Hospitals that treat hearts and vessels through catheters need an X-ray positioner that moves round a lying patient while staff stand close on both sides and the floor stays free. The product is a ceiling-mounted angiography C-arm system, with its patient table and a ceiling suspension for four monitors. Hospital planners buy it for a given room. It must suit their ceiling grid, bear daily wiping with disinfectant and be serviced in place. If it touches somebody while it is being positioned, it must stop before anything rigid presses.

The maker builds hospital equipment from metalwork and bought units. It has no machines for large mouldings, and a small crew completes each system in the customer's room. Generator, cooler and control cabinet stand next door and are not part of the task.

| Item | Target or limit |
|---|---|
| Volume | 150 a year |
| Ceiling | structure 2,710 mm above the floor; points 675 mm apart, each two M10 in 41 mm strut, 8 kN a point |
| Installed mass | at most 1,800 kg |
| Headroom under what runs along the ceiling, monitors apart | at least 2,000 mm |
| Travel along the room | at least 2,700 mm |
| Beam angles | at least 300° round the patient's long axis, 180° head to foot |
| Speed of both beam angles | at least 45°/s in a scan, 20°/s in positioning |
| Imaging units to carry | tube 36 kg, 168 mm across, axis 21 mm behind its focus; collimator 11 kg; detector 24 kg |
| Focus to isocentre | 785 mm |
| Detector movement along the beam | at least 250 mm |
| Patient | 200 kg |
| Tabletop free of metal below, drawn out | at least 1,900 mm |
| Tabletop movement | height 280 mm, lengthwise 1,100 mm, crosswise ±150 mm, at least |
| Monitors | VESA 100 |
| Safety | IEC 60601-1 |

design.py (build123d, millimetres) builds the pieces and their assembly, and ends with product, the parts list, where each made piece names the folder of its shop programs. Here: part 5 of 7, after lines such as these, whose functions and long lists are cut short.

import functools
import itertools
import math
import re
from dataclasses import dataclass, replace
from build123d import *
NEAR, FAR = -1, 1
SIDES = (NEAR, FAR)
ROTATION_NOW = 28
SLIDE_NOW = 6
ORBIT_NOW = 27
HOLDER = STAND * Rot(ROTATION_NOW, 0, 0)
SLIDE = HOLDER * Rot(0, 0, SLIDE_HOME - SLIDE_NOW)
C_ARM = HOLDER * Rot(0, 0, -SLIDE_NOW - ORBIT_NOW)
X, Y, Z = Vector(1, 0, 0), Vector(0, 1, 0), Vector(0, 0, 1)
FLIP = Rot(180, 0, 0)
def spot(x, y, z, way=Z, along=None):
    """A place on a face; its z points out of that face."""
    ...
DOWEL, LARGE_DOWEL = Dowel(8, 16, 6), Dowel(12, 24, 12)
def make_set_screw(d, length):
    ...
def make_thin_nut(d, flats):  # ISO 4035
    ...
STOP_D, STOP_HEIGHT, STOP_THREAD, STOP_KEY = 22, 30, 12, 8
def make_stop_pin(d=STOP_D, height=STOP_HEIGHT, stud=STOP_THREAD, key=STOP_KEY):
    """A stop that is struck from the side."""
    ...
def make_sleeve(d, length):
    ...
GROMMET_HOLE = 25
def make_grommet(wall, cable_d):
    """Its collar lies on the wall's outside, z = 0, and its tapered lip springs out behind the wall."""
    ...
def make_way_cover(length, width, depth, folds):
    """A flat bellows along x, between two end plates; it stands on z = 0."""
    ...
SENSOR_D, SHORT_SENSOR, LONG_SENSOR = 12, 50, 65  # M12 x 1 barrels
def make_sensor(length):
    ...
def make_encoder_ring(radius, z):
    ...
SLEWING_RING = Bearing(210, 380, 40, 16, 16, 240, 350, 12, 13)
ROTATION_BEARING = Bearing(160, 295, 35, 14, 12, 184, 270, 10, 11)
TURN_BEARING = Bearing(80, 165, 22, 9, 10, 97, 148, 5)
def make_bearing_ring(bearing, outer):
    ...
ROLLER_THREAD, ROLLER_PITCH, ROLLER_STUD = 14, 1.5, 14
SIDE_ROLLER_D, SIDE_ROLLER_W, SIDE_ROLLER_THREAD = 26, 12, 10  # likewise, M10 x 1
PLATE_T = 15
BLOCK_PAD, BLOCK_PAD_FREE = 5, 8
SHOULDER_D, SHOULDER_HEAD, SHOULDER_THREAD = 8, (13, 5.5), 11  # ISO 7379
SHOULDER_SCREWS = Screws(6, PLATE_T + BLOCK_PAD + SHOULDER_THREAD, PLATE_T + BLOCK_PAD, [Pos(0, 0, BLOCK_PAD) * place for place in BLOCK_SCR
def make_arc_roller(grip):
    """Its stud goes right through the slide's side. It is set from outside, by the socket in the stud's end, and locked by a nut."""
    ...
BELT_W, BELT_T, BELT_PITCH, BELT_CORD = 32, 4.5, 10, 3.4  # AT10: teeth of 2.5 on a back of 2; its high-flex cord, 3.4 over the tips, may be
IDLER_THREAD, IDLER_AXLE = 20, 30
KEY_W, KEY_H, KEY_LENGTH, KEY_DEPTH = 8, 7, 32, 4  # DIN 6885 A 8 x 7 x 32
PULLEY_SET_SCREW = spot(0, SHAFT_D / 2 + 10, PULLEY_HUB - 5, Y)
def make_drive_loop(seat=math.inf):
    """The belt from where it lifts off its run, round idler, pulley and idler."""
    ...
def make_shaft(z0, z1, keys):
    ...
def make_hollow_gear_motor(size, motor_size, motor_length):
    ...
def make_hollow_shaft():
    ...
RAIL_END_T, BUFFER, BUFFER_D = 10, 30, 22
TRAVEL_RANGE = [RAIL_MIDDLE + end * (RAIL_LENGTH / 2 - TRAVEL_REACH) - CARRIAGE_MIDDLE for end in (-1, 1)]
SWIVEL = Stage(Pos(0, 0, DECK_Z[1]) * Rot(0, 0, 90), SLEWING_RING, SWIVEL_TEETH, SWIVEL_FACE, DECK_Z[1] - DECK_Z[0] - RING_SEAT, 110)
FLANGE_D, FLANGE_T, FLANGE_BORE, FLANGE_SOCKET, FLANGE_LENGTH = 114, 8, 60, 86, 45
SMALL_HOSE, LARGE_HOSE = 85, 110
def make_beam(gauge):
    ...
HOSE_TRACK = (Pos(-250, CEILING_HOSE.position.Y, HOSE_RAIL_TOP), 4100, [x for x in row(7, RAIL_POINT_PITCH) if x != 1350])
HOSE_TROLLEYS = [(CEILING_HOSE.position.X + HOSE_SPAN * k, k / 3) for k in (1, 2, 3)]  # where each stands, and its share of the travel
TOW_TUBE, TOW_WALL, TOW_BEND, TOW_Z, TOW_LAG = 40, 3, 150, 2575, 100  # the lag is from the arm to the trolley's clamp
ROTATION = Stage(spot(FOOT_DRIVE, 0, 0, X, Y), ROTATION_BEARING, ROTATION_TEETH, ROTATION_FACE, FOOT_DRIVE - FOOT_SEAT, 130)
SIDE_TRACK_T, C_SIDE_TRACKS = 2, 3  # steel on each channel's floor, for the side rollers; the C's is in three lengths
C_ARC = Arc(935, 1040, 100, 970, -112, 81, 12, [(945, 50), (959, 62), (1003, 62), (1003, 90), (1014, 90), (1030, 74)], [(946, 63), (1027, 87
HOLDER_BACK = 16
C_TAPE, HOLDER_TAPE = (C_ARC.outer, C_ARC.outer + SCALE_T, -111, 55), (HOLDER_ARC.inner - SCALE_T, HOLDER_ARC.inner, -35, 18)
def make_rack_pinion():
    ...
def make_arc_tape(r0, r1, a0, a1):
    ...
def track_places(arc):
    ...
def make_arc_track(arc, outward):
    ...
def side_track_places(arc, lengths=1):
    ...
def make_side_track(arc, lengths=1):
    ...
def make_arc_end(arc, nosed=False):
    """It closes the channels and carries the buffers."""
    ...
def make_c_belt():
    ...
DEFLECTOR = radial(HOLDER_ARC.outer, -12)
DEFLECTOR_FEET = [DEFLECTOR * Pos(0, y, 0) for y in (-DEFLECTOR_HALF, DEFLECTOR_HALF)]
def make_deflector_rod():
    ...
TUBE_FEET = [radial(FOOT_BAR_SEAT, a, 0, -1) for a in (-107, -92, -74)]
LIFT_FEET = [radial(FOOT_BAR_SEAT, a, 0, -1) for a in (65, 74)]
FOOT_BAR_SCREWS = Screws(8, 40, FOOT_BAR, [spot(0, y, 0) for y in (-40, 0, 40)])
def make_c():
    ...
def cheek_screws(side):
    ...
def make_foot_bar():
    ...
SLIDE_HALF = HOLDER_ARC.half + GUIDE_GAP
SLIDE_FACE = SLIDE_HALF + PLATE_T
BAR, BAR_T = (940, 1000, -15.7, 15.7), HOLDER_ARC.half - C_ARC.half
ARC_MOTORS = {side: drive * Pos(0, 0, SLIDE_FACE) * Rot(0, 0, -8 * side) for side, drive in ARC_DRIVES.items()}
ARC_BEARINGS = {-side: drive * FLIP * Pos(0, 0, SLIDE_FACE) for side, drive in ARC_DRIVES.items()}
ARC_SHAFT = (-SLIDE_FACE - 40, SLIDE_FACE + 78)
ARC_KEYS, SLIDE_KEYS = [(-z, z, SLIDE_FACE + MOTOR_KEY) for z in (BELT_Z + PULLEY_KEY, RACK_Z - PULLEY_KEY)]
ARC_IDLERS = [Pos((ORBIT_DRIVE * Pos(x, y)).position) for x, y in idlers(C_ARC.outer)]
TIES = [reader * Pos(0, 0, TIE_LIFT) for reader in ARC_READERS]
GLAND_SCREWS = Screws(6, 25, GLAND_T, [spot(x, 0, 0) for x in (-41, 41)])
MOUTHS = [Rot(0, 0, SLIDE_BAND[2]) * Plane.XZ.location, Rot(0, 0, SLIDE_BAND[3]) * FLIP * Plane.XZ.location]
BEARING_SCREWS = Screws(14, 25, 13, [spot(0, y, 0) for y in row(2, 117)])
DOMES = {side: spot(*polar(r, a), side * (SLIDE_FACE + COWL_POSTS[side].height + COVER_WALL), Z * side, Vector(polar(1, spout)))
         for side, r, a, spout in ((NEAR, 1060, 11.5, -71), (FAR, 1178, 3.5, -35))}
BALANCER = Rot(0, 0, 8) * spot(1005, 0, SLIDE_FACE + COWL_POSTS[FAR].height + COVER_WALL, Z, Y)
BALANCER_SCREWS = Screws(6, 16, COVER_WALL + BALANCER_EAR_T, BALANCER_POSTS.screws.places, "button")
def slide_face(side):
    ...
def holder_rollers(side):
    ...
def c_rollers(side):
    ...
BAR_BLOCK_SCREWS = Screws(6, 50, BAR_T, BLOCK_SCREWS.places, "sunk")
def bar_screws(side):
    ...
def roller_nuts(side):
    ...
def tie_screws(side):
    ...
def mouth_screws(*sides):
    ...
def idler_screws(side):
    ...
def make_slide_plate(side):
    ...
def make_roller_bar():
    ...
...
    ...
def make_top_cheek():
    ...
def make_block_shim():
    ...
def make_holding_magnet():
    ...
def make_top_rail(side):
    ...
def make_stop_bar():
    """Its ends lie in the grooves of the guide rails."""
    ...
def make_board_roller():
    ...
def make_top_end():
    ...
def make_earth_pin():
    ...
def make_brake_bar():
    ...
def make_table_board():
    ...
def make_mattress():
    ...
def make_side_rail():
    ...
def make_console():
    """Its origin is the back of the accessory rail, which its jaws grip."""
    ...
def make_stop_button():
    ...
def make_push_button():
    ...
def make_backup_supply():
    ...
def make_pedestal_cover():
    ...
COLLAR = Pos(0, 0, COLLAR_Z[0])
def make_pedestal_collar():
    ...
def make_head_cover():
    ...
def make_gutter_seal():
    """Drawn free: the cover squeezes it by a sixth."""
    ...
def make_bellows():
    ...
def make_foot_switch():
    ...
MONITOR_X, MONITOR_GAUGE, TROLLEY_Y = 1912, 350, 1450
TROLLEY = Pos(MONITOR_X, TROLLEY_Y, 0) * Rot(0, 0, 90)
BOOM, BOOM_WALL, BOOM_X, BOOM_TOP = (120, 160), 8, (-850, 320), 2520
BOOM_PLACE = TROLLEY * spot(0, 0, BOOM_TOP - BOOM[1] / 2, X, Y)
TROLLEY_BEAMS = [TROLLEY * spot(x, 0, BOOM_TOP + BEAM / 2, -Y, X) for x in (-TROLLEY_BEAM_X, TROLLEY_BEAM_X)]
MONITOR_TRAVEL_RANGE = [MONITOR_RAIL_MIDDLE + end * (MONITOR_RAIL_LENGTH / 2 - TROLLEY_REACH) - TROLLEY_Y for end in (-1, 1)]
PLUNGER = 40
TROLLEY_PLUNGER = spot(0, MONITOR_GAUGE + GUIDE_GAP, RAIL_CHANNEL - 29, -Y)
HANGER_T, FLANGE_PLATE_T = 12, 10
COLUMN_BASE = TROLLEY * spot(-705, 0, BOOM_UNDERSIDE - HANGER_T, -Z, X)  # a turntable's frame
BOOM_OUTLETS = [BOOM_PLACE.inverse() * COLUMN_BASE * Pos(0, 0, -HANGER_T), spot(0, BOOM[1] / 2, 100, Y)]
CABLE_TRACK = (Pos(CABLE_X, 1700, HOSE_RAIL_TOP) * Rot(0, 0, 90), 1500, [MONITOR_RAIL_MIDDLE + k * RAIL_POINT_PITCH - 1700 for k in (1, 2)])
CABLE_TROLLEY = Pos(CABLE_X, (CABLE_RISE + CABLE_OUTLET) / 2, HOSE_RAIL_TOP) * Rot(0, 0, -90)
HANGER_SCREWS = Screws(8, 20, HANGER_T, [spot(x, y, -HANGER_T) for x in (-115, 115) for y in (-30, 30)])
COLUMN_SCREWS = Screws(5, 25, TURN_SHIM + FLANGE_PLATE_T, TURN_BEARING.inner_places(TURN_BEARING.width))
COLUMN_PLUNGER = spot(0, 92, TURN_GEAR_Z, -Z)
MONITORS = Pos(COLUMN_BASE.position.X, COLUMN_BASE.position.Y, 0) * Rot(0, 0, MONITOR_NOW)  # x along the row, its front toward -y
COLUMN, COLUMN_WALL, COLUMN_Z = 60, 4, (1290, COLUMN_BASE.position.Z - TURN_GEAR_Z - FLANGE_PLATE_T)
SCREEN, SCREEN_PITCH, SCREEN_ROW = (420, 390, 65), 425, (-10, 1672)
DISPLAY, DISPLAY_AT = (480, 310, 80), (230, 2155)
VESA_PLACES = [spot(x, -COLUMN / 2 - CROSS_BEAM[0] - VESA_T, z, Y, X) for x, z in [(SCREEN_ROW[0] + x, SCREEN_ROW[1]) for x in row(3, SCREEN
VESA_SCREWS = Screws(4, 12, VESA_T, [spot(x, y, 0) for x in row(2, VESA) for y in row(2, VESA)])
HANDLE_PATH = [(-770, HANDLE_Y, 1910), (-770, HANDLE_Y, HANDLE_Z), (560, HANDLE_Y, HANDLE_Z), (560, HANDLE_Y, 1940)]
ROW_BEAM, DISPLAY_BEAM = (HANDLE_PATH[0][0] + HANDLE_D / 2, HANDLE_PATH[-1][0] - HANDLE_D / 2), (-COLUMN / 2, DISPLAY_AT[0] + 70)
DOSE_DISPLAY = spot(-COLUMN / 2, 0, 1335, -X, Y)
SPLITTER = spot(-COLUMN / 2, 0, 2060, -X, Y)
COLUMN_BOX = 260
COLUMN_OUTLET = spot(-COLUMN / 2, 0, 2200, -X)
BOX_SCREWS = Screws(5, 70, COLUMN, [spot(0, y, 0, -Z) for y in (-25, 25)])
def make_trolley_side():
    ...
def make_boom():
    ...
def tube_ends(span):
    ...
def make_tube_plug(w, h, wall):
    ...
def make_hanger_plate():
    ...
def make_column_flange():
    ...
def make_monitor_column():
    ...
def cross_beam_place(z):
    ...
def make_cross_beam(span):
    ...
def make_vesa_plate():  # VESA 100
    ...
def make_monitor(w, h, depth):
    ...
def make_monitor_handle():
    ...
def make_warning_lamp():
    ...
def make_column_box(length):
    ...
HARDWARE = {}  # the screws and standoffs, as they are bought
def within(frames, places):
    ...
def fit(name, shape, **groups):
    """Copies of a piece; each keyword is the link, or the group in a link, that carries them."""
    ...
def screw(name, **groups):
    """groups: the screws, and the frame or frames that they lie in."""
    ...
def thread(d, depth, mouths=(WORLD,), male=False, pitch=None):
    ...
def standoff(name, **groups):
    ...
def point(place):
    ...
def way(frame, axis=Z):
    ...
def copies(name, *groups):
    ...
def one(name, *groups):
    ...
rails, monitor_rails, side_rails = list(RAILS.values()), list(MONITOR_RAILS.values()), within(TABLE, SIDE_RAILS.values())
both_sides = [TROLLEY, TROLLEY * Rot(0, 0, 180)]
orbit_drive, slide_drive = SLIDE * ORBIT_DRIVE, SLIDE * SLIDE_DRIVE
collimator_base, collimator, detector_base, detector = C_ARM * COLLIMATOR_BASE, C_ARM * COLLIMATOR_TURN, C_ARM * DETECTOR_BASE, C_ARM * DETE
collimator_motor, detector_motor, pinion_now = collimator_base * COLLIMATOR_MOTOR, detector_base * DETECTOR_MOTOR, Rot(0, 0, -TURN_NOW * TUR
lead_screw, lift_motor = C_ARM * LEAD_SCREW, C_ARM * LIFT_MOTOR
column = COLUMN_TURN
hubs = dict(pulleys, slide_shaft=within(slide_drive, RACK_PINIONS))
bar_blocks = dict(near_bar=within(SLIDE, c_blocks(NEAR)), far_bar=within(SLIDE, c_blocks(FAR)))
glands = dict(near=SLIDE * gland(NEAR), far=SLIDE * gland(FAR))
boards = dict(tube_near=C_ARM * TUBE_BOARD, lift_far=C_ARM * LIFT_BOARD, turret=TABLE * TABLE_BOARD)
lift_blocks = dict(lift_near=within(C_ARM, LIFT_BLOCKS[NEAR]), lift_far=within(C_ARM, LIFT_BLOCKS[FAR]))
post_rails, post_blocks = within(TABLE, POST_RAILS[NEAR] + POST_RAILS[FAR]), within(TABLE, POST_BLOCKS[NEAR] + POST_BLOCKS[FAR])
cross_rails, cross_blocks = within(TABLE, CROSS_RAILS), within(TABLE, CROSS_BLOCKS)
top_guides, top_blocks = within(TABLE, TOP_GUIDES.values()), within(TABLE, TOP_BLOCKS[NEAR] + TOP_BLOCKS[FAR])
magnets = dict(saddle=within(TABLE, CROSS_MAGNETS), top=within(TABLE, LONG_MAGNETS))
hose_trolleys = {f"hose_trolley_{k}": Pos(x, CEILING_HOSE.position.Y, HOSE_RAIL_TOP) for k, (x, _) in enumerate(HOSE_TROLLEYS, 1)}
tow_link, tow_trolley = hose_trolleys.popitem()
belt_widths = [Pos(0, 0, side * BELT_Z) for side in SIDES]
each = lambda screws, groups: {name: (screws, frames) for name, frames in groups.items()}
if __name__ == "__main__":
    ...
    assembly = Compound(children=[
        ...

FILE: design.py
        *fit("Deflector rod", make_deflector_rod(), holder=HOLDER * DEFLECTOR),  # Deflector rod

        *fit("Near slide plate", make_slide_plate(NEAR), near=SLIDE),  # Near slide plate
        *fit("Far slide plate", make_slide_plate(FAR), far=SLIDE),  # Far slide plate
        *fit("Roller bar", make_roller_bar(), near_bar=SLIDE * FLIP, far_bar=SLIDE),  # Roller bar
        *screw("Bar block screw", **each(BAR_BLOCK_SCREWS, bar_blocks)),  # Bar block screw
        *fit("Holder roller", make_arc_roller(PLATE_T), near=within(SLIDE, holder_rollers(NEAR)), far=within(SLIDE, holder_rollers(FAR))),  # Holder roller
        *fit("C roller", make_arc_roller(PLATE_T + BAR_T), near=within(SLIDE, c_rollers(NEAR)), far=within(SLIDE, c_rollers(FAR))),  # C roller
        *fit("Roller nut", make_thin_nut(ROLLER_THREAD, 21), near=within(SLIDE, roller_nuts(NEAR)), far=within(SLIDE, roller_nuts(FAR))),  # Roller nut
        *screw("Roller bar screw", near=(bar_screws(NEAR), SLIDE), far=(bar_screws(FAR), SLIDE), turret=(PIVOT_OUTER_SCREWS, TABLE)),  # Roller bar screw
        *fit("Tie rod", make_tie_rod(), slide=within(SLIDE, TIES)),  # Tie rod
        *screw("Tie rod screw", near=(tie_screws(NEAR), SLIDE), far=(tie_screws(FAR), SLIDE)),  # Tie rod screw
        *fit("Idler roller", make_idler_roller(), slide=within(SLIDE, ARC_IDLERS)),  # Idler roller

        *screw("Idler screw", near=(idler_screws(NEAR), SLIDE), far=(idler_screws(FAR), SLIDE)),  # Idler screw
        *fit("Flange bearing", make_flange_bearing(), near=SLIDE * ARC_BEARINGS[NEAR], far=SLIDE * ARC_BEARINGS[FAR]),  # Flange bearing
        *screw("Flange bearing screw", near=(BEARING_SCREWS, SLIDE * ARC_BEARINGS[NEAR]), far=(BEARING_SCREWS, SLIDE * ARC_BEARINGS[FAR])),  # Flange bearing screw
        *fit("Orbit gear motor", make_hollow_gear_motor(100, 98, 230), near=SLIDE * ARC_MOTORS[NEAR]),  # Orbit gear motor
        *fit("Orbit hollow shaft", make_hollow_shaft(), orbit_shaft=orbit_drive * Pos(0, 0, SLIDE_FACE)),  # Orbit hollow shaft
        *fit("Slide gear motor", make_hollow_gear_motor(80, 60, 150), far=SLIDE * ARC_MOTORS[FAR]),  # Slide gear motor
        *fit("Slide hollow shaft", make_hollow_shaft(), slide_shaft=slide_drive * Pos(0, 0, SLIDE_FACE)),  # Slide hollow shaft
        *fit("Arc shaft", make_shaft(*ARC_SHAFT, ARC_KEYS), orbit_shaft=orbit_drive),  # Arc shaft
        *fit("Slide shaft", make_shaft(*ARC_SHAFT, SLIDE_KEYS), slide_shaft=slide_drive),  # Slide shaft
        *fit("Rack pinion", make_rack_pinion(), slide_shaft=hubs["slide_shaft"]),  # Rack pinion
        *fit("Orbit loop", make_drive_loop(C_ARC.outer), slide=within(orbit_drive, belt_widths)),  # Orbit loop
        *fit("Bundle gland", make_bundle_gland(), **glands),  # Bundle gland
        *screw("Gland screw", **each(GLAND_SCREWS, glands)),  # Gland screw
        *fit("Mouth plate", make_mouth_plate(), slide=within(SLIDE, MOUTHS)),  # Mouth plate
        *screw("Mouth plate screw", slide=(mouth_screws(*SIDES), within(SLIDE, MOUTHS))),  # Mouth plate screw
        *fit("Near cowl", make_slide_cowl(NEAR), near_cowl=SLIDE * slide_face(NEAR)),  # Near cowl
        *fit("Far cowl", make_slide_cowl(FAR), far_cowl=SLIDE * slide_face(FAR)),  # Far cowl
        *fit("Lobe cover", make_lobe_cover(), lobe=SLIDE * slide_face(NEAR)),  # Lobe cover
        *fit("Near hose dome", make_hose_dome(NEAR), near_cowl=SLIDE * DOMES[NEAR]),  # Near hose dome
        *fit("Far hose dome", make_hose_dome(FAR), far_cowl=SLIDE * DOMES[FAR]),  # Far hose dome
        *fit("Hose balancer", make_hose_balancer(), balancer=SLIDE * BALANCER),  # Hose balancer
        *screw("Balancer screw", balancer=(BALANCER_SCREWS, SLIDE)),  # Balancer screw

        *fit("C", make_c(), c=C_ARM),  # C
        *fit("C inner track", make_arc_track(C_ARC, -1), c=within(C_ARM, track_places(C_ARC))),  # C inner track
        *fit("C outer track", make_arc_track(C_ARC, 1), c=within(C_ARM, track_places(C_ARC))),  # C outer track
        *fit("C side track", make_side_track(C_ARC, C_SIDE_TRACKS), c=within(C_ARM, side_track_places(C_ARC, C_SIDE_TRACKS))),  # C side track
        *fit("C end plate", make_arc_end(C_ARC), c=within(C_ARM, C_ARC.ends)),  # C end plate
        *screw("C end screw", c=(C_ARC.end_screws, within(C_ARM, C_ARC.ends))),  # C end screw
        *fit("C belt", make_c_belt(), c=within(C_ARM, belt_widths)),  # C belt
        *fit("C tape", make_arc_tape(*C_TAPE), c=C_ARM),  # C tape
        *fit("Foot bar", make_foot_bar(), c=within(C_ARM, TUBE_FEET + LIFT_FEET)),  # Foot bar
        *screw("Foot bar screw", c=(FOOT_BAR_SCREWS, within(C_ARM, TUBE_FEET + LIFT_FEET))),  # Foot bar screw
        *screw("Cheek screw", tube_near=(cheek_screws(NEAR), within(C_ARM, TUBE_FEET)), tube_far=(cheek_screws(FAR), within(C_ARM, TUBE_FEET)),
               lift_near=(cheek_screws(NEAR), within(C_ARM, LIFT_FEET)), lift_far=(cheek_screws(FAR), within(C_ARM, LIFT_FEET))),  # Cheek screw
        *fit("Tube cheek", make_tube_cheek(), tube_near=C_ARM * cheek_place(NEAR), tube_far=C_ARM * cheek_place(FAR)),  # Tube cheek
        *fit("Tube mount", make_tube_mount(), tube_end=collimator_base),  # Tube mount
        *screw("Cross plate screw", tube_near=(mount_screws(NEAR), collimator_base), tube_far=(mount_screws(FAR), collimator_base),
               lift_near=(floor_screws(NEAR), C_ARM), lift_far=(floor_screws(FAR), C_ARM)),  # Cross plate screw
        *fit("X-ray tube", make_xray_tube(), tube_end=collimator_base),  # X-ray tube
        *fit("Port cone", make_port_cone(), tube_end=collimator_base),  # Port cone
        *screw("Port cone screw", tube_end=(PORT_CONE_SCREWS, collimator_base)),  # Port cone screw
        *screw("Sunk plate screw", tube_end=(TUBE_SCREWS, collimator_base), ram=(SHELF_SCREWS, detector_base), arm=(ARM_SCREWS, lead_screw)),  # Sunk plate screw
        *fit("Turn outer ring", make_bearing_ring(TURN_BEARING, True), tube_end=collimator_base, ram=detector_base, trolley=COLUMN_BASE),  # Turn outer ring
        *fit("Turn inner ring", make_bearing_ring(TURN_BEARING, False), collimator=collimator, detector=detector, monitors=column),  # Turn inner ring
        *screw("Long ring screw", tube_end=(turn_ring_screws(MOUNT_T), collimator_base)),  # Long ring screw
        *screw("Shelf ring screw", ram=(turn_ring_screws(SHELF_T), detector_base)),  # Shelf ring screw
        *fit("Turn shim", make_turn_shim(), collimator=collimator, detector=detector, monitors=column),  # Turn shim
        *fit("Turn gear", make_turn_gear(), collimator=collimator, detector=detector),  # Turn gear
        *fit("Turn stop pin", make_stop_pin(TURN_STOP_D, TURN_STOP_HEIGHT, TURN_STOP_THREAD, TURN_STOP_KEY), tube_end=within(collimator_base, TURN_STOPS),
             collimator=collimator * TURN_STOP, ram=within(detector_base, TURN_STOPS), detector=detector * TURN_STOP),  # Turn stop pin
        *screw("Short ring screw", collimator=(TURN_GEAR_SCREWS, collimator), detector=(TURN_GEAR_SCREWS, detector), trolley=(turn_ring_screws(HANGER_T), COLUMN_BASE)),  # Short ring screw
        *screw("Load screw", collimator=(LOAD_SCREWS, collimator), detector=(LOAD_SCREWS, detector)),  # Load screw
        *fit("Turn gear motor", make_small_gear_motor(), tube_end=collimator_motor, ram=detector_motor),  # Turn gear motor
        *fit("Turn motor shaft", make_small_motor_shaft(), collimator_pinion=collimator_motor * pinion_now, detector_pinion=detector_motor * pinion_now),  # Turn motor shaft
        *fit("Turn pinion", make_turn_pinion(), collimator_pinion=collimator_motor * pinion_now, detector_pinion=detector_motor * pinion_now),  # Turn pinion
        *fit("Motor plate", make_motor_plate(), tube_end=collimator_motor, ram=detector_motor),  # Motor plate
        *screw("Turn motor screw", tube_end=(SMALL_MOTOR_SCREWS, collimator_motor), ram=(SMALL_MOTOR_SCREWS, detector_motor)),  # Turn motor screw
        *fit("Long motor sleeve", make_sleeve(4, COLLIMATOR_SLEEVE), tube_end=within(collimator_base * TURN_PINION, MOTOR_PLATE_FEET)),  # Long motor sleeve
        *fit("Short motor sleeve", make_sleeve(4, DETECTOR_SLEEVE), ram=within(detector_base * TURN_PINION, MOTOR_PLATE_FEET)),  # Short motor sleeve
        *screw("Long motor plate screw", tube_end=(motor_plate_screws(COLLIMATOR_SLEEVE), collimator_base)),  # Long motor plate screw
        *screw("Short motor plate screw", ram=(motor_plate_screws(DETECTOR_SLEEVE), detector_base)),  # Short motor plate screw
        *fit("Collimator", make_collimator(), collimator=collimator),  # Collimator
        *fit("Node board", make_node_board(), **boards),  # Node board
        *standoff("Board standoff", **each(BOARD_POSTS, boards)),  # Board standoff
        *screw("Board screw", **each(BOARD_POSTS.screws, boards)),  # Board screw
        *fit("Near tube cover", make_tube_cover(NEAR), tube_near=C_ARM),  # Near tube cover
        *fit("Far tube cover", make_tube_cover(FAR), tube_far=C_ARM),  # Far tube cover
        *fit("Flange sleeve", make_sleeve(5, TUBE_POST), tube_far=within(C_ARM * TUBE_HOSE, TUBE_FLANGE_SCREWS.places)),  # Flange sleeve
        *screw("Tube flange screw", tube_far=(TUBE_FLANGE_SCREWS, C_ARM * TUBE_HOSE)),  # Tube flange screw
        *fit("Strain relief", make_strain_relief(), tube_far=C_ARM * Pos(TUBE_HOSE.position)),  # Strain relief
        *fit("Tube bumper", make_tube_bumper(NEAR), tube_near=C_ARM * BUMPERS[NEAR]),  # Tube bumper
        *fit("Far tube bumper", make_tube_bumper(FAR), tube_far=C_ARM * BUMPERS[FAR]),  # Far tube bumper
        *screw("Bumper screw", tube_near=(bumper_screws(NEAR), C_ARM), tube_far=(bumper_screws(FAR), C_ARM)),  # Bumper screw
        *fit("Nose pad", make_nose_pad(), c=C_ARM * C_ARC.ends[0]),  # Nose pad
        *fit("Cap switch", make_cap_switch(), tube_cap=within(C_ARM, CAP_SWITCHES.places)),  # Cap switch
        *fit("Collimator cap", make_collimator_cap(), tube_cap=C_ARM),  # Collimator cap

        *fit("Lift cheek", make_lift_cheek(), lift_near=C_ARM * cheek_place(NEAR), lift_far=C_ARM * cheek_place(FAR)),  # Lift cheek
        *fit("Lift floor", make_lift_floor(), lift=C_ARM),  # Lift floor
        *fit("Guide bracket", make_guide_bracket(), lift_near=C_ARM * other_side(sum(LIFT_BLOCK_Y) / 2), lift_far=C_ARM),  # Guide bracket
        *screw("Guide bracket screw", lift_near=(bracket_screws(NEAR), C_ARM), lift_far=(bracket_screws(FAR), C_ARM)),  # Guide bracket screw
        *fit("Lift block", make_guide_block(LIFT_GUIDE), **lift_blocks),  # Lift block
        *fit("Lift rail", make_guide_rail(LIFT_GUIDE), ram=within(C_ARM, LIFT_RAILS)),  # Lift rail
        *screw("Lift guide screw", ram=(LIFT_GUIDE.rail_screws, within(C_ARM, LIFT_RAILS)), **each(LIFT_GUIDE.block_screws, lift_blocks)),  # Lift guide screw
        *fit("Lift ram", make_lift_ram(), ram=C_ARM),  # Lift ram
        *fit("Ram cover", make_ram_cover(), ram_cover=C_ARM),  # Ram cover
        *fit("Nut arm", make_nut_arm(), ram=lead_screw),  # Nut arm
        *fit("Lead screw", make_lead_screw(), lift_screw=lead_screw),  # Lead screw
        *fit("Lead nut", make_lead_nut(), ram=lead_screw),  # Lead nut
        *screw("Flange screw", ram=(NUT_SCREWS, lead_screw), monitors=(COLUMN_SCREWS, column)),  # Flange screw
        *fit("Support bearing", make_support_bearing(), lift=lead_screw),  # Support bearing
        *fit("Bearing retainer", make_bearing_retainer(), lift=lead_screw),  # Bearing retainer
        *screw("Retainer screw", lift=(RETAINER_SCREWS, lead_screw)),  # Retainer screw
        *fit("Lock nut", make_thin_nut(SCREW_JOURNAL, 16), lift_screw=lead_screw * LOCK_NUT),  # Lock nut
        *fit("Screw pulley", make_lift_pulley("screw"), lift_screw=lead_screw),  # Screw pulley
        *fit("Motor pulley", make_lift_pulley("motor"), lift_motor=lift_motor),  # Motor pulley
        *fit("Pulley set screw", make_set_screw(4, 8), lift_screw=lead_screw * LIFT_SET_SCREWS["screw"], lift_motor=lift_motor * LIFT_SET_SCREWS["motor"]),  # Pulley set screw
        *fit("Lift belt", make_lift_belt(), lift=lead_screw),  # Lift belt
        *fit("Lift motor", make_lift_motor(), lift=lift_motor),  # Lift motor
        *fit("Lift motor shaft", make_lift_motor_shaft(), lift_motor=lift_motor),  # Lift motor shaft
        *screw("Lift motor screw", lift=(LIFT_MOTOR_SCREWS, lift_motor)),  # Lift motor screw
        *fit("Lift limit switch", make_sensor(LONG_SENSOR), lift_near=within(C_ARM, LIFT_SWITCHES)),  # Lift limit switch
        *fit("Near lift cover", make_lift_cover(NEAR), lift_near=C_ARM),  # Near lift cover
        *fit("Far lift cover", make_lift_cover(FAR), lift_far=C_ARM),  # Far lift cover
        *fit("Lift hood", make_lift_hood(), lift_hood=C_ARM * LIFT_HOOD),  # Lift hood
        *standoff("Lift hood standoff", lift_hood=(LIFT_HOOD_POSTS, C_ARM)),  # Lift hood standoff
        *screw("Lift hood screw", lift_hood=(LIFT_HOOD_POSTS.screws, C_ARM)),  # Lift hood screw
        *fit("Lift bellows", make_way_cover(*LIFT_BELLOWS_SIZE), lift=C_ARM * LIFT_BELLOWS),  # Lift bellows
        *fit("Bellows angle", make_bellows_angle(), ram=C_ARM),  # Bellows angle
        *fit("Detector shelf", make_detector_shelf(), ram=detector_base),  # Detector shelf
        *fit("Shelf hood", make_shelf_hood(), hood=detector_base * SHELF_HOOD),  # Shelf hood
        *fit("Gear guard", make_gear_guard(), ram=detector_base),  # Gear guard
        *screw("Gear guard screw", ram=(GEAR_GUARD_SCREWS, detector_base)),  # Gear guard screw
        *fit("Flat detector", make_flat_detector(), detector=detector),  # Flat detector
        *fit("Detector hood", make_detector_hood(), detector=detector * DETECTOR_HOOD),  # Detector hood
        *fit("Safety edge", make_safety_edge(), detector=detector),  # Safety edge
        *fit("Detector guard", make_detector_guard(), detector=detector * DETECTOR_GUARD),  # Detector guard
        *fit("Keypad", make_keypad(), detector=within(detector, KEYPADS)),  # Keypad

        *fit("Floor plate", make_floor_plate(), floor=TABLE),  # Floor plate
        *fit("Pivot shim", make_pivot_shim(), floor=TABLE),  # Pivot shim
        *fit("Pivot encoder ring", make_encoder_ring(PIVOT_SCALE_R, FLOOR_T), floor=TABLE),  # Pivot encoder ring
        *fit("Turret plate", make_turret_plate(), turret=TABLE),  # Turret plate
        *fit("Pivot brake ring", make_pivot_brake_ring(), floor=TABLE),  # Pivot brake ring
        *screw("Brake ring screw", floor=(BRAKE_RING_SCREWS, TABLE)),  # Brake ring screw
        *fit("Pivot brake", make_pivot_brake(), turret=TABLE),  # Pivot brake
        *fit("Brake plate", make_brake_plate(), turret=TABLE),  # Brake plate
        *screw("Brake coil screw", turret=(BRAKE_COIL_SCREWS, TABLE)),  # Brake coil screw
        *screw("Brake plate screw", turret=(BRAKE_PLATE_SCREWS, TABLE)),  # Brake plate screw
        *fit("Table post", make_table_post(), turret=TABLE),  # Table post
        *fit("Post cap", make_post_cap(), turret=TABLE),  # Post cap
        *screw("Post cap screw", turret=(POST_CAP_SCREWS, TABLE)),  # Post cap screw
        *fit("Table actuator", make_actuator(), turret=TABLE),  # Table actuator
        *fit("Actuator rod", make_actuator_rod(), head=TABLE),  # Actuator rod
        *screw("Actuator screw", turret=(ACTUATOR_SCREWS, TABLE)),  # Actuator screw
        *screw("Rod screw", head=(ROD_SCREW, TABLE)),  # Rod screw
        *fit("Post rail", make_guide_rail(POST_GUIDE), turret=post_rails),  # Post rail
        *fit("Table guide rail", make_guide_rail(TABLE_GUIDE), head=cross_rails),  # Table guide rail
        *fit("Top guide rail", make_guide_rail(TOP_GUIDE), frame=top_guides),  # Top guide rail
        *screw("Table rail screw", turret=(POST_GUIDE.rail_screws, post_rails), head=(TABLE_GUIDE.rail_screws, cross_rails), frame=(TOP_GUIDE.rail_screws, top_guides),
               brake_bar=(BRAKE_BAR_SCREWS, within(TABLE, TOP_ENDS))),  # Table rail screw
        *fit("Post block", make_guide_block(POST_GUIDE), head=post_blocks),  # Post block
        *fit("Table guide block", make_guide_block(TABLE_GUIDE), saddle=cross_blocks, top=top_blocks[1:]),  # Table guide block
        *fit("Reading block", make_guide_block(TOP_GUIDE, TOP_READER), top=top_blocks[0]),  # Reading block
        *screw("Table block screw", **each(TABLE_GUIDE.block_screws, dict(head=post_blocks, saddle=cross_blocks, top=top_blocks))),  # Table block screw
        *fit("Table leg", make_table_leg(), head=within(TABLE, BOTH_ENDS)),  # Table leg
        *screw("Leg screw", head=(LEG_SCREWS, within(TABLE, BOTH_ENDS))),  # Leg screw
        *fit("Head rib", make_head_rib(), head=[TABLE * Pos(0, side * RIB_Y) for side in SIDES]),  # Head rib
        *fit("Head plate", make_head_plate(), head=TABLE),  # Head plate
        *fit("Head grommet", make_grommet(ROD_SCREW.grip, 16), head=TABLE * HEAD_PASSAGE),  # Head grommet
        *fit("Gutter seal", make_gutter_seal(), head=TABLE),  # Gutter seal
        *fit("Cross tape", make_cross_tape(), head=TABLE),  # Cross tape
        *fit("Saddle", make_saddle(), saddle=TABLE),  # Saddle
        *fit("Brake magnet", make_holding_magnet(), **magnets),  # Brake magnet
        *screw("Magnet screw", **each(MAGNET_SCREWS, magnets)),  # Magnet screw
        *fit("Near top rail", make_top_rail(NEAR), frame=TABLE),  # Near top rail
        *fit("Far top rail", make_top_rail(FAR), frame=TABLE),  # Far top rail
        *screw("Frame screw", frame=(frame_screws(*SIDES), TABLE)),  # Frame screw
        *fit("Front frame floor", make_frame_floor("front"), frame=TABLE),  # Front frame floor
        *fit("Rear frame floor", make_frame_floor("rear"), frame=TABLE),  # Rear frame floor
        *screw("Frame floor screw", **{f"{which}_floor": (frame_floor_screws(which, *SIDES), TABLE) for which in FRAME_FLOORS}),  # Frame floor screw
        *fit("Top end bar", make_top_end(), frame=within(TABLE, TOP_ENDS)),  # Top end bar
        *screw("Top end screw", frame=(TOP_END_SCREWS, within(TABLE, TOP_ENDS))),  # Top end screw
        *fit("Stop bar", make_stop_bar(), frame=within(TABLE, TOP_STOPS)),  # Stop bar
        *screw("Stop bar screw", frame=(STOP_BAR_SCREWS, within(TABLE, TOP_STOPS))),  # Stop bar screw
        *fit("Board roller", make_board_roller(), frame=TABLE * BOARD_ROLLER),  # Board roller
        *screw("Board roller screw", frame=(BOARD_ROLLER_SCREWS, TABLE * BOARD_ROLLER)),  # Board roller screw
        *fit("Earth pin", make_earth_pin(), frame=TABLE * EARTH_PIN),  # Earth pin
        *fit("Brake bar", make_brake_bar(), frame=TABLE),  # Brake bar
        *fit("Top carriage", make_top_carriage(), top=TABLE),  # Top carriage
        *fit("Top cheek", make_top_cheek(), top=within(TABLE, TOP_CHEEKS.values())),  # Top cheek
        *fit("Block shim", make_block_shim(), top=top_blocks),  # Block shim
        *fit("Top bellows", make_way_cover(*TOP_BELLOWS_SIZE), top=TABLE * TOP_BELLOWS),  # Top bellows
        *fit("Table board", make_table_board(), top=TABLE),  # Table board
        *screw("Table board screw", top=(BOARD_SCREWS, TABLE)),  # Table board screw
        *fit("Mattress", make_mattress(), top=TABLE),  # Mattress
        *fit("Accessory rail", make_side_rail(), frame=side_rails),  # Accessory rail
        *fit("Rail sleeve", make_sleeve(8, SIDE_RAIL_SLEEVE), frame=within(side_rails, SIDE_RAIL_SCREWS.places)),  # Rail sleeve
        *screw("Accessory rail screw", frame=(SIDE_RAIL_SCREWS, side_rails)),  # Accessory rail screw
        *fit("Console", make_console(), frame=within(TABLE, CONSOLES)),  # Console
        *fit("Stop button", make_stop_button(), frame=TABLE * CONSOLES[0] * CONSOLE_BUTTON),  # Stop button
        *fit("Back-off button", make_push_button(), frame=TABLE * CONSOLES[1] * CONSOLE_BUTTON),  # Back-off button
        *fit("Release button", make_push_button(), frame=TABLE * CONSOLES[2] * CONSOLE_BUTTON),  # Release button
        *fit("Backup supply", make_backup_supply(), turret=TABLE * BACKUP),  # Backup supply
        *screw("Backup supply screw", turret=(BACKUP_SCREWS, TABLE * BACKUP)),  # Backup supply screw
        *fit("Pedestal cover", make_pedestal_cover(), pedestal=within(TABLE, BOTH_ENDS)),  # Pedestal cover
        *fit("Pedestal grommet", make_grommet(PEDESTAL_SHEET, 8), pedestal=within(within(TABLE, BOTH_ENDS), PEDESTAL_OUTLETS)),  # Pedestal grommet
        *fit("Pedestal collar", make_pedestal_collar(), collar=TABLE * COLLAR),  # Pedestal collar
        *fit("Bellows", make_bellows(), collar=TABLE),  # Bellows
        *fit("Head cover", make_head_cover(), head_cover=TABLE * HEAD_COVER),  # Head cover
        *fit("Foot switch", make_foot_switch(), floor=FOOT_SWITCH),  # Foot switch

        *fit("Trolley side", make_trolley_side(), trolley=both_sides),  # Trolley side
        *fit("Trolley beam", make_beam(MONITOR_GAUGE), trolley=TROLLEY_BEAMS),  # Trolley beam
        *fit("Friction plunger", make_sensor(PLUNGER), trolley=[TROLLEY * TROLLEY_PLUNGER, COLUMN_BASE * COLUMN_PLUNGER]),  # Friction plunger
        *fit("Boom", make_boom(), trolley=BOOM_PLACE),  # Boom
        *fit("Boom plug", make_tube_plug(*BOOM, BOOM_WALL), trolley=within(BOOM_PLACE, tube_ends(BOOM_X))),  # Boom plug
        *fit("Boom grommet", make_grommet(BOOM_WALL, 16), trolley=within(BOOM_PLACE, BOOM_OUTLETS)),  # Boom grommet
        *fit("Hanger plate", make_hanger_plate(), trolley=COLUMN_BASE),  # Hanger plate
        *screw("Hanger screw", trolley=(HANGER_SCREWS, COLUMN_BASE)),  # Hanger screw
        *fit("Column flange", make_column_flange(), monitors=column),  # Column flange
        *fit("Flange grommet", make_grommet(FLANGE_PLATE_T, 16), monitors=column * spot(0, 0, TURN_GEAR_Z, -Z)),  # Flange grommet
        *fit("Monitor column", make_monitor_column(), monitors=MONITORS),  # Monitor column
        *fit("Column plug", make_tube_plug(COLUMN, COLUMN, COLUMN_WALL), monitors=MONITORS * tube_ends(COLUMN_Z)[0]),  # Column plug
        *fit("Column grommet", make_grommet(COLUMN_WALL, 16), monitors=MONITORS * COLUMN_OUTLET),  # Column grommet
        *fit("Monitor beam", make_cross_beam(ROW_BEAM), monitors=MONITORS * cross_beam_place(SCREEN_ROW[1])),  # Monitor beam

        *fit("Display beam", make_cross_beam(DISPLAY_BEAM), monitors=MONITORS * cross_beam_place(DISPLAY_AT[1])),  # Display beam
        *fit("VESA plate", make_vesa_plate(), monitors=within(MONITORS, VESA_PLACES)),  # VESA plate
        *fit("Monitor", make_monitor(*SCREEN), monitors=within(MONITORS, VESA_PLACES[:3])),  # Monitor
        *fit("Upper display", make_monitor(*DISPLAY), monitors=MONITORS * VESA_PLACES[3]),  # Upper display
        *screw("VESA screw", monitors=(VESA_SCREWS, within(MONITORS, VESA_PLACES))),  # VESA screw
        *fit("Monitor handle", make_monitor_handle(), monitors=MONITORS),  # Monitor handle
        *fit("Warning lamp", make_warning_lamp(), monitors=within(MONITORS, [Pos(HANDLE_PATH[0]), Pos(HANDLE_PATH[-1])])),  # Warning lamp
        *fit("Column box", make_column_box(COLUMN_BOX), monitors=within(MONITORS, [DOSE_DISPLAY, SPLITTER])),  # Column box
        *screw("Column box screw", monitors=(BOX_SCREWS, within(MONITORS, [DOSE_DISPLAY, SPLITTER]))),  # Column box screw
    ])

    STEEL, ALUMINIUM, EXTRUSION, CASTING = "mild steel S235", "aluminium 6061-T6", "aluminium 6063-T6", "aluminium A356"
    WHITE, GREY, BLUE, DARK = "#e4e4e0 paint", "#b9bcbe paint", "#8fa8c0 paint", "#26272b plastic"

    def made(material, finish, *names):
        return {name: {"folder": re.sub(r"\W", "_", name.lower()), "material": material, "finish": finish} for name in names}

    def bought(name, grams, finish="steel", material="steel", **more):
        return {"bought": name, "material": material, "finish": finish, "grams": grams, **more}

    def belt(name, grams):
        return bought(name, grams, "black rubber", "rubber", flexible=True)

    def sensor(name, length):
        return bought(name, 40, "brass", "brass", threads=thread(SENSOR_D, length, [Pos(0, 0, length)], True, 1))

    def ring(bearing, outer, grams):
        mouths = bearing.outer_places(bearing.width) if outer else bearing.inner_places(bearing.width)
        tapped = {} if bearing.sink else {"threads": thread(bearing.screw, bearing.width, mouths)}
        holes = "rings counterbored from opposite sides" if bearing.sink else "both rings tapped"
        return bought(f"crossed roller bearing {bearing.bore} x {bearing.outside} x {bearing.width}, sealed, {holes}", grams, **tapped)

    TRAVEL_UNIT = "servo gear motor 400 W 3000 rpm, 40:1, hollow shaft 30 with keyway and clamp ring, with brake and absolute encoder"
    SLIDE_UNIT = "servo gear motor 400 W 3000 rpm, 5000 at most, 55:1, hollow shaft 30 with keyway and clamp ring, with brake 2.5 Nm and absolute encoder"
    ORBIT_UNIT = "servo gear motor 1.5 kW 3000 rpm, 10:1, hollow shaft 30 with keyway and clamp ring, with brake 12 Nm and absolute encoder"
    SWIVEL_UNIT = "servo gear motor 200 W 3000 rpm, 375:1, through output shaft, with brake and absolute encoder"
    ROTATION_UNIT = "servo gear motor 1.5 kW 3000 rpm, 5000 at most, 100:1, long through output shaft 32, 10 kN radial and 15 at rest, with brake 12 Nm and absolute encoder"
    TURN_UNIT = "planetary gear motor 36 mm, 24 V 60 rpm 3 Nm, with absolute encoder"
    LIFT_UNIT = "servo motor 400 W 3000 rpm, with brake and absolute encoder"
    SCREW_UNIT = "lead screw Tr16 x 3 with bronze flange nut and safety nut, ends machined"
    RACK_UNIT = "curved rack m3 x 25, internal, pitch radius 1137, with pinion of 22 teeth, bore 30 with keyway, both hardened"
    TRAVEL_BELT, C_BELT = [f"timing belt AT10 x {BELT_W}, high-flex steel cord, open, {length} long" for length in (4350, 3600)]
    BRAKE_UNIT = "spring-applied tooth brake 150 x 60, 600 Nm, released by 24 V 45 W"
    HOSE_SET = f"festoon set: C-rail 40 x 40 x {HOSE_TRACK[1]} with end stops, a towing trolley and two four-wheel trolleys with clamps for hose {SMALL_HOSE}"
    CABLE_SET = f"festoon set: C-rail 40 x 40 x {CABLE_TRACK[1]} with end stops, and a four-wheel trolley with a clamp for cable 16"
    TABLE_UNIT = "ball screw lifting actuator 6 kN, 325 stroke, 400 W servo, with brake, safety nut and encoder"

    pieces = {
        **made(EXTRUSION, GREY, "Ceiling rail", "Monitor rail"),
        **made(EXTRUSION, WHITE, "Holder", "C"),
        **made(EXTRUSION, "aluminium", "Bellows angle"),
        **made(CASTING, WHITE, "Stand", "Hub", "Holder nose"),
        **made("spring steel", "steel", "Ceiling track", "Monitor track", "Holder inner track", "Holder outer track", "C inner track", "C outer track",
               "Holder side track", "C side track"),
        **made("steel C45", "blackened steel", "Swivel gear", "Turn gear"),
        **made("case-hardening steel 16MnCr5", "blackened steel", "Rotation gear", "Pinion"),
        **made("steel C45", "steel", "Travel shaft", "Arc shaft", "Slide shaft"),
        **made("structural steel S355", WHITE, "Near top rail", "Far top rail"),
        **made("structural steel S355", GREY, "Saddle"),
        **made(STEEL, "zinc steel", "Roller block", "Sprung block", "Tie rod", "Cover bracket", "Turn shim", "Motor plate", "Pivot shim", "Stop bar", "Post cap", "Brake plate", "Bearing retainer"),
        **made(STEEL, "steel", "Brake bar"),
        **made(STEEL, WHITE, "Ceiling plate", "Adapter plate", "Carriage side", "Carriage beam", "Carriage deck", "Carriage head end", "Carriage foot end", "Carriage head cover", "Carriage foot cover", "Tow arm",
               "Near slide plate", "Far slide plate", "Mouth plate", "Ram cover", "Gear guard", "Pedestal cover", "Top end bar", "Front frame floor", "Rear frame floor",
               "Trolley side", "Trolley beam", "Boom", "Hanger plate",
               "Column flange", "Monitor column", "Monitor beam", "Display beam", "VESA plate", "Monitor handle"),
        **made(STEEL, GREY, "Floor plate", "Turret plate", "Table post", "Table leg", "Head plate", "Head rib", "Top carriage", "Top cheek"),
        **made(ALUMINIUM, "aluminium", "Rail end", "Swivel spacer", "Rotation spacer", "Drive bracket", "Foot bar", "Tube cheek", "Tube mount", "Lift cheek", "Lift floor",
               "Guide bracket", "Nut arm", "Detector shelf"),
        **made(ALUMINIUM, WHITE, "Hose flange", "Hose cuff", "Holder top plate", "Holder foot plate", "C end plate", "Roller bar", "Lift ram"),
        **made("stainless steel 304", "chrome", "Deflector cone", "Deflector rod", "Accessory rail"),
        **made("ABS", BLUE, "Duct cover", "Flank cover"),
        **made("ABS", WHITE, "Back cover", "Swivel cover", "Near cowl", "Far cowl", "Lobe cover", "Near tube cover", "Far tube cover",
               "Near lift cover", "Far lift cover", "Lift hood", "Detector hood", "Detector guard", "Pedestal collar", "Head cover",
               "Near hose dome", "Far hose dome", "Collimator cap", "Shelf hood"),
        **made("FR4", "green", "Node board"),
        **HARDWARE,
        **{name: {"bought": f"ISO2338 {dowel.d}x{dowel.length}"} for name, dowel in (("Dowel", DOWEL), ("Large dowel", LARGE_DOWEL))},
        "Set screw": {"bought": "ISO4026 M6x10"}, "Pulley set screw": {"bought": "ISO4026 M4x8"},
        "Reader nut": {"bought": "ISO4035 M12x1"}, "Switch nut": {"bought": "ISO4035 M12x1"}, "Lock nut": {"bought": "ISO4035 M10x1"}, "Roller nut": {"bought": "ISO4035 M14x1.5"},
        "Stop pin": bought("stop pin 22 x 30, steel with a polyurethane sleeve, M12 stud", 70, threads=thread(STOP_THREAD, STOP_THREAD, male=True)),
        "Turn stop pin": bought("stop pin 14 x 15, steel with a polyurethane sleeve, M8 stud", 13, threads=thread(TURN_STOP_THREAD, TURN_STOP_THREAD, male=True)),
        "Earth lug": bought("ring terminal 6 mm2, M5", 3, material="copper"),
        "Earth pin": bought("equipotential pin DIN 42801, M6", 10, "chrome", "brass", threads=thread(6, RAIL_END_T, male=True)),
        "Key": bought(f"parallel key DIN6885 A {KEY_W} x {KEY_H} x {KEY_LENGTH}", 14),
        "Long motor sleeve": bought(f"spacer sleeve 4.5 x 8 x {COLLIMATOR_SLEEVE}", 11),
        "Short motor sleeve": bought(f"spacer sleeve 4.5 x 8 x {DETECTOR_SLEEVE}", 3.5),
        "Flange sleeve": bought(f"spacer sleeve 5.5 x 10 x {TUBE_POST}", 17),
        "Rail sleeve": bought(f"spacer sleeve 9 x 16 x {SIDE_RAIL_SLEEVE}, stainless", 27),
        "Buffer": bought("rubber buffer 22 x 30, M8 stud", 22, "#4a3426 plastic", "rubber", threads=thread(8, RAIL_END_T, male=True)),
        "Track roller": bought("track roller 40 x 20 on an eccentric collar, with bolt M14 x 1.5", 240, threads=thread(ROLLER_THREAD, ROLLER_STUD, male=True, pitch=ROLLER_PITCH)),
        "Side roller": bought("track roller 26 x 12 on an eccentric collar, with bolt M10 x 1", 62, threads=thread(SIDE_ROLLER_THREAD, 18, male=True, pitch=1)),
        **{name: bought(f"track roller 40 x 20 on an eccentric bush 16 x {grip - 3}, with through stud M14 x 1.5", grams,
                        threads=thread(ROLLER_THREAD, ROLLER_THREAD / 2 + 6, [Pos(0, 0, 3 - grip)], True, ROLLER_PITCH))
           for name, grip, grams in (("Holder roller", PLATE_T, 255), ("C roller", PLATE_T + BAR_T, 320))},
        "Block pad": bought(f"spring pad of cellular polyurethane 50 x 20, {BLOCK_PAD_FREE} thick when free, 1 kN at {BLOCK_PAD}", 4, "#c9b37a plastic", "foam"),
        "Shoulder screw": bought(f"shoulder screw ISO7379 {SHOULDER_D} x {SHOULDER_SCREWS.grip}, M6", 15, "blackened steel", threads=thread(6, SHOULDER_THREAD, [Pos(0, 0, -SHOULDER_SCREWS.grip)], True)),
        "Travel idler": bought("idler pulley 80 x 32 on ball bearings, with stud M20 x 1.5", 900, threads=thread(IDLER_THREAD, ROLLER_STUD, male=True, pitch=ROLLER_PITCH)),
        "Idler roller": bought("idler roller 80 x 154 on ball bearings, axle 30 x 288 tapped M12", 2600, threads=thread(12, 30, [spot(0, 0, side * SLIDE_HALF, Z * side) for side in SIDES])),
        "Flange bearing": bought("flange bearing unit UCFL 206", 900, "blackened steel"),
        "Drive pulley": bought(f"timing pulley AT10, 20 teeth, for {BELT_W} wide, bore 30 with keyway", 650, threads=thread(6, 10, [PULLEY_SET_SCREW])),
        "Belt clamp": bought(f"belt clamp and tensioner for AT10 x {BELT_W}", 190, "aluminium", "aluminium"),
        "Travel belt": belt(TRAVEL_BELT, 810), "Travel loop": belt(TRAVEL_BELT, 60), "C belt": belt(C_BELT, 660), "Orbit loop": belt(C_BELT, 60),
        "Rack": bought(RACK_UNIT, 4700, "blackened steel"), "Rack pinion": bought(RACK_UNIT, 690, "blackened steel", threads=thread(6, 10, [PULLEY_SET_SCREW])),
        "Bundle gland": bought("split cable entry frame with strain relief inserts", 70, DARK, "PA6"),
        "Hose balancer": bought("spring balancer 40 to 70 N, 1.6 m of cord, with a padded hose sling", 1400, "#e4e4e0 plastic", "PA6"),
        "Hose rail": bought(HOSE_SET, 13100, "zinc steel"), "Hose trolley": bought(HOSE_SET, 750, "zinc steel"), "Tow trolley": bought(HOSE_SET, 1900, "zinc steel"),
        "Cable rail": bought(CABLE_SET, 4800, "zinc steel"), "Cable trolley": bought(CABLE_SET, 380, "zinc steel"),
        "Lift belt": belt("timing belt T5-250 x 12, endless", 8),
        **{f"{on.title()} pulley": bought(f"timing pulley T5, {teeth} teeth, bore {LIFT_SHAFTS[on]}, with set screw hole", grams, "aluminium", "aluminium", threads=thread(4, 8, [LIFT_SET_SCREWS[on]]))
           for on, teeth, grams in (("screw", 30, 68), ("motor", 20, 26))},
        "Turn pinion": bought("spur gear m2, 20 teeth, bore 8 with flat", 90),
        "Slewing outer ring": ring(SLEWING_RING, True, 11900), "Slewing inner ring": ring(SLEWING_RING, False, 9400),
        "Large outer ring": ring(ROTATION_BEARING, True, 6300), "Large inner ring": ring(ROTATION_BEARING, False, 5100),
        "Turn outer ring": ring(TURN_BEARING, True, 1500), "Turn inner ring": ring(TURN_BEARING, False, 1100),
        "Pinion bearing": bought("needle roller bearing with inner ring NKI 32/20, 32 x 47 x 20", 120),
        "Support bearing": bought("double-row angular contact ball bearing 3200", 50),
        "Travel gear motor": bought(TRAVEL_UNIT, 4200, DARK), "Travel hollow shaft": bought(TRAVEL_UNIT, 450),
        "Slide gear motor": bought(SLIDE_UNIT, 4400, DARK), "Slide hollow shaft": bought(SLIDE_UNIT, 450),
        "Orbit gear motor": bought(ORBIT_UNIT, 12500, DARK), "Orbit hollow shaft": bought(ORBIT_UNIT, 450),
        "Swivel gear motor": bought(SWIVEL_UNIT, 8000, DARK), "Swivel motor shaft": bought(SWIVEL_UNIT, 1000),
        "Rotation gear motor": bought(ROTATION_UNIT, 14500, DARK), "Rotation motor shaft": bought(ROTATION_UNIT, 1120),
        "Turn gear motor": bought(TURN_UNIT, 400, threads=thread(3, 6, SMALL_MOTOR_SCREWS.places)), "Turn motor shaft": bought(TURN_UNIT, 20),
        "Lift motor": bought(LIFT_UNIT, 1600, DARK, threads=thread(5, 12, LIFT_MOTOR_SCREWS.places)), "Lift motor shaft": bought(LIFT_UNIT, 250),
        "Lead screw": bought(SCREW_UNIT, 520, threads=thread(SCREW_JOURNAL, SUPPORT_Z[0] - LIFT_PULLEY_Z[1], [Pos(0, 0, SUPPORT_Z[0])], True, 1)), "Lead nut": bought(SCREW_UNIT, 240, "brass", "bronze"),
        "Table actuator": bought(TABLE_UNIT, 11000, "aluminium", threads=thread(8, 18, ACTUATOR_SCREWS.places)), "Actuator rod": bought(TABLE_UNIT, 3500, threads=thread(12, 30, ROD_SCREW.places)),
        "Lift rail": bought(f"profile rail 15 x {LIFT_GUIDE.length}", 640),
        "Lift block": bought("profile rail block 15", 180, threads=thread(4, 6, LIFT_GUIDE.block_screws.places)),
        "Table guide rail": bought(f"profile rail 25 x {TABLE_GUIDE.length}", 1670),
        "Table guide block": bought("profile rail block 25", 510, threads=thread(6, 8, TABLE_GUIDE.block_screws.places)),
        "Post rail": bought(f"profile rail 25 x {POST_GUIDE.length} for roller blocks", 1650),
        "Post block": bought("profile rail roller block 25", 610, threads=thread(6, 8, POST_GUIDE.block_screws.places)),
        "Top guide rail": bought(f"profile rail 25 x {TOP_GUIDE.length} with an absolute scale in it", 6030),
        "Reading block": bought("profile rail block 25 with read head, 24 V", 620, threads=thread(6, 8, TOP_GUIDE.block_screws.places)),
        "Swivel encoder ring": bought(f"magnetic encoder ring, absolute, {2 * SWIVEL.encoder_radius} across", 90, "blackened steel"),
        "Rotation encoder ring": bought(f"magnetic encoder ring, absolute, {2 * ROTATION.encoder_radius} across", 70, "blackened steel"),
        "Pivot encoder ring": bought(f"magnetic encoder ring, absolute, {2 * PIVOT_SCALE_R} across", 110, "blackened steel"),
        **{f"{name} tape": bought(f"magnetic encoder tape, absolute, self-adhesive, {length} long", round(0.09 * length), "blackened steel", flexible=True)
           for name, length in (("C", 3015), ("Holder", 1070), ("Cross", 390))},
        "Encoder reader": sensor("magnetic encoder read head M12, 24 V", SHORT_SENSOR),
        "Table reader": sensor("magnetic encoder read head M12, long barrel, 24 V", LONG_SENSOR),
        "Travel limit switch": sensor("inductive sensor M12, 4 mm on all metals, 24 V", SHORT_SENSOR),
        "Lift limit switch": sensor("inductive sensor M12, long barrel, 4 mm on all metals, 24 V", LONG_SENSOR),
        "X-ray tube": bought("rotating-anode X-ray tube assembly 125 kV 80 kW, liquid-cooled", 36000, GREY, threads=thread(8, 17, TUBE_SCREWS.places) + thread(4, 9, PORT_CONE_SCREWS.places)),
        "Port cone": bought("port cone for the tube, steel lined with 3 mm of lead", 2100, GREY),
        "Collimator": bought("motorised collimator with copper filters, 24 V", 11000, GREY, threads=thread(6, 12, LOAD_SCREWS.places)),
        "Flat detector": bought("flat X-ray detector 30 x 38 cm, caesium iodide, with grid, 24 V", 24000, DARK, "aluminium", threads=thread(6, 12, LOAD_SCREWS.places)),
        "Safety edge": bought("pressure-sensitive safety edge, as a frame, that switches when pressed from the front or the side", 700, "#8fb0d8 plastic", "rubber"),
        "Tube bumper": bought("pressure-sensitive safety bumper, foam with a washable skin", 520, "#e4e4e0 plastic", "foam"),
        "Far tube bumper": bought("pressure-sensitive safety bumper, foam with a washable skin, cut out for the hose", 440, "#e4e4e0 plastic", "foam"),
        "Nose pad": bought("pressure-sensitive safety bumper 235 x 200 x 40, foam on a stiff self-adhesive base", 420, "#e4e4e0 plastic", "foam"),
        "Cap switch": bought("spring-mounted collision switch, normally closed, opens at 15 N and gives 20 every way, M6 stud and thread", 45, DARK,
                             threads=thread(6, CAP_SWITCHES.studs.length, male=True) + thread(6, 12, [Pos(0, 0, TUBE_POST)])),
        "Strain relief": bought(f"split multi-cable clamping insert for a bore of {FLANGE_BORE}", 25, "black rubber", "EPDM rubber"),
        "Keypad": bought("membrane keypad, 10 keys", 14, "#3a4058 plastic", "PC"),
        "Brake magnet": bought("permanent holding magnet 150 x 32 on a floating mount, 1000 N, released by 24 V 7 W", 1200, threads=thread(6, 12, MAGNET_SCREWS.places)),
        "Pivot brake": bought(BRAKE_UNIT, 2400, threads=thread(8, 15, BRAKE_COIL_SCREWS.places)), "Pivot brake ring": bought(BRAKE_UNIT, 1700),
        "Table board": bought("carbon sandwich patient board 2860 x 520 x 45", 22000, "#17171a plastic", "carbon fibre"),
        "Mattress": bought(f"foam mattress {MATTRESS_T} thick, with cover", 5000, "#3c3d4c plastic", "foam"),
        "Bellows": bought("rectangular bellows 500 x 440, coated fabric", 700, "black rubber", "fabric"),
        "Lift bellows": bought("flat way cover bellows 164 x 24, 10 folds, opens to 400, coated fabric", 60, "#d4d5d2 plastic", "fabric"),
        "Top bellows": bought("flat way cover bellows 436 x 30, 30 folds, opens to 1550, coated fabric", 550, "#d4d5d2 plastic", "fabric"),
        "Gutter seal": bought("hollow sealing profile of soft silicone 15 x 12, self-adhesive, joined to a ring", 210, "#d4d5d2 plastic", "silicone"),
        "Board roller": bought(f"support roller {BOARD_ROLLER_D} x {2 * TOP_RAIL_INSIDE - 10}, polyurethane on steel, needle bearings, 10 kN, axle 25 tapped M12", 3600, DARK,
                               threads=thread(12, 30, BOARD_ROLLER_SCREWS.places)),
        "Block shim": bought(f"laminated shim {TOP_SHIM} thick, peeled in steps of 0.05, for a block 25", 21),
        "Backup supply": bought("DC backup supply 24 V 5 A, with sealed lead battery 2.3 Ah, charger and fuse", 2500, GREY, "aluminium"),
        **{f"{name} button": bought("push button 22, hold to run, two contacts", 40, finish, "PA6") for name, finish in (("Back-off", "#d8b43c plastic"), ("Release", "#3a4058 plastic"))},
        "Console": bought("tableside control module with joysticks and rail clamp, 24 V", 1300, "#d4d5d2 plastic", "ABS"),
        "Stop button": bought("emergency stop button 22, two channels", 60, "#c0281e plastic", "PA6"),
        "Foot switch": bought("foot switch, four pedals of two contacts each, with guard hoop", 4500, GREY, "aluminium"),
        "Friction plunger": bought("spring plunger M12 x 40 with acetal pin", 28, threads=thread(SENSOR_D, PLUNGER, [Pos(0, 0, PLUNGER)], True)),
        "Boom plug": bought("ribbed tube plug 160 x 120", 85, "#e4e4e0 plastic", "HDPE"),
        "Tow arm plug": bought(f"ribbed tube plug {TOW_TUBE} x {TOW_TUBE}", 9, "#e4e4e0 plastic", "HDPE"),
        "Column plug": bought("ribbed tube plug 60 x 60", 18, "#e4e4e0 plastic", "HDPE"),
        **{f"{name} grommet": bought(f"cable grommet for a hole of {GROMMET_HOLE}, wall {wall}, cable {d}", 4, "black rubber", "EPDM rubber")
           for name, wall, d in (("Pedestal", PEDESTAL_SHEET, 8), ("Column", COLUMN_WALL, 16), ("Boom", BOOM_WALL, 16), ("Flange", FLANGE_PLATE_T, 16), ("Head", ROD_SCREW.grip, 16))},
        "Monitor": bought("medical monitor 19 inch, 230 V 60 W, VESA 100", 9000, DARK, "ABS", threads=thread(4, 10, VESA_SCREWS.places)),
        "Upper display": bought("system display 20 inch, 230 V 50 W, VESA 100", 8000, "#ece8f0 plastic", "ABS", threads=thread(4, 10, VESA_SCREWS.places)),
        "Warning lamp": bought("radiation warning lamp 24 V 2 W", 45, "#c0503c plastic", "PC"),
        "Column box": bought("video and display interface box, 24 V", 900, GREY, "aluminium", threads=thread(5, 12, BOX_SCREWS.places)),
    }
    for name, colour in (("Cover screw", WHITE), ("Lift hood screw", WHITE), ("Mouth plate screw", WHITE), ("Duct screw", BLUE)):  # heads in the covers' colours
        pieces[name]["finish"] = colour
    pieces["Deflector cone"]["threads"] = thread(12, 12, [Pos(0, 0, -3)], True)
    pieces["Holder"]["threads"] = thread(12, HOLDER_BACK, DEFLECTOR_FEET)

    def paired(first, second, how):
        return [[a, b, how] for a, b in zip(copies(first), itertools.cycle(copies(second)))]

    joins = [
        *paired("Ceiling track", "Ceiling rail", "glue"), *paired("Monitor track", "Monitor rail", "glue"),
        *[join for arc in ("Holder", "C") for track in ("inner", "outer", "side") for join in paired(f"{arc} {track} track", arc, "glue")],
        *[["Travel belt-1", clamp, "clamp"] for clamp in copies("Belt clamp", "rails")], *[[belt, clamp, "clamp"] for clamp, belt in zip(copies("Belt clamp", "c"), 2 * copies("C belt"))],
        *paired("C tape", "C", "glue"), *paired("Holder tape", "Holder", "glue"), *paired("Cross tape", "Head plate", "glue"), *paired("Pivot encoder ring", "Floor plate", "glue"),
        *[[cross, side, "weld"] for side in copies("Carriage side") for cross in (*copies("Carriage beam"), "Carriage head end-1", "Carriage foot end-1")],
        *paired("Carriage beam", "Carriage deck", "weld"),
        *paired("Dowel", "Stand", "press"), *paired("Pinion bearing", "Stand", "glue"),
        *[[dowel, seat, "press"] for link, seat in (("carriage", "Carriage deck-1"), ("stand", "Stand-1"), ("holder", "Holder-1")) for dowel in copies("Large dowel", link)],
        *paired("Swivel encoder ring", "Swivel gear", "glue"), *paired("Rotation encoder ring", "Rotation gear", "glue"),
        ["Pinion-1", "Swivel motor shaft-1", "press"], ["Pinion-2", "Rotation motor shaft-1", "press"],
        ["Travel shaft-1", "Travel hollow shaft-1", "clamp"], ["Arc shaft-1", "Orbit hollow shaft-1", "clamp"], ["Slide shaft-1", "Slide hollow shaft-1", "clamp"],
        *paired("Turn pinion", "Turn motor shaft", "glue"), ["Nose pad-1", "C end plate-1", "glue"], ["Strain relief-1", one("Hose flange", "tube_far"), "press"],
        *paired("Support bearing", "Lift floor", "press"),
        *paired("Near hose dome", "Near cowl", "glue"), *paired("Far hose dome", "Far cowl", "glue"),
        *paired("Safety edge", "Flat detector", "glue"), *paired("Detector guard", "Safety edge", "glue"), *paired("Detector hood", "Safety edge", "glue"),
        *paired("Keypad", "Detector hood", "glue"),
        *paired("Table post", "Turret plate", "weld"), *paired("Top cheek", "Top carriage", "weld"),
        *paired("Head rib", "Head plate", "weld"), *paired("Gutter seal", "Head plate", "glue"), *paired("Head grommet", "Head plate", "snap"),
        *paired("Bellows", "Pedestal collar", "glue"), *paired("Bellows", "Head cover", "glue"),  # by self-adhesive hook-and-loop tape, which opens for service
        *paired("Lift bellows", "Lift floor", "glue"), *paired("Lift bellows", "Bellows angle", "glue"),
        ["Top bellows-1", "Table board-1", "glue"], ["Top bellows-1", "Top end bar-2", "glue"],
        *paired("Mattress", "Table board", "rests"),
        *[[console, "Accessory rail-1", "clamp"] for console in copies("Console")],
        *[[f"{name} button-1", console, "clamp"] for name, console in zip(("Stop", "Back-off", "Release"), copies("Console"))],
        *[[beam, other, "weld"] for beam in copies("Trolley beam") for other in (*copies("Trolley side"), "Boom-1")],
        *[[f"{name}-1", "Monitor column-1", "weld"] for name in ("Column flange", "Monitor beam", "Display beam", "Monitor handle")],
        *[[plate, "Display beam-1" if plate == "VESA plate-4" else "Monitor beam-1", "weld"] for plate in copies("VESA plate")],
        *paired("Tow arm plug", "Tow arm", "press"), *paired("Boom plug", "Boom", "press"), *paired("Column plug", "Monitor column", "press"),
        *[[grommet, copies("Pedestal cover")[k // len(PEDESTAL_OUTLETS)], "snap"] for k, grommet in enumerate(copies("Pedestal grommet"))], *paired("Column grommet", "Monitor column", "snap"),
        *paired("Boom grommet", "Boom", "snap"), *paired("Flange grommet", "Column flange", "snap"),
        *paired("Warning lamp", "Monitor handle", "glue"), *paired("Monitor beam", "Monitor handle", "weld"),
    ]

    def joint(name, kind, on, moves, frame, span=None, axis=Z, **more):
        entry = {"name": name, "type": kind, "on": on, "moves": moves, "at": point(frame), "axis": way(frame, axis), **more}
        return {**entry, "range": list(span)} if span else entry

    def about(now, span):
        return -span - now, span - now

    upright = {"rotation": -ROTATION_NOW, "slide": -SLIDE_NOW, "orbit": -ORBIT_NOW}
    parked = {"travel": -1500}  # over the table the control's collision model, which reads all four of the table's axes, shortens these ranges
    towed = [*[(link, place, "travel", TRAVEL_RANGE, share) for (link, place), (_, share) in zip([*hose_trolleys.items(), (tow_link, tow_trolley)], HOSE_TROLLEYS)],
             ("cable_trolley", CABLE_TROLLEY * Rot(0, 0, 180), "monitor travel", MONITOR_TRAVEL_RANGE, 0.5)]
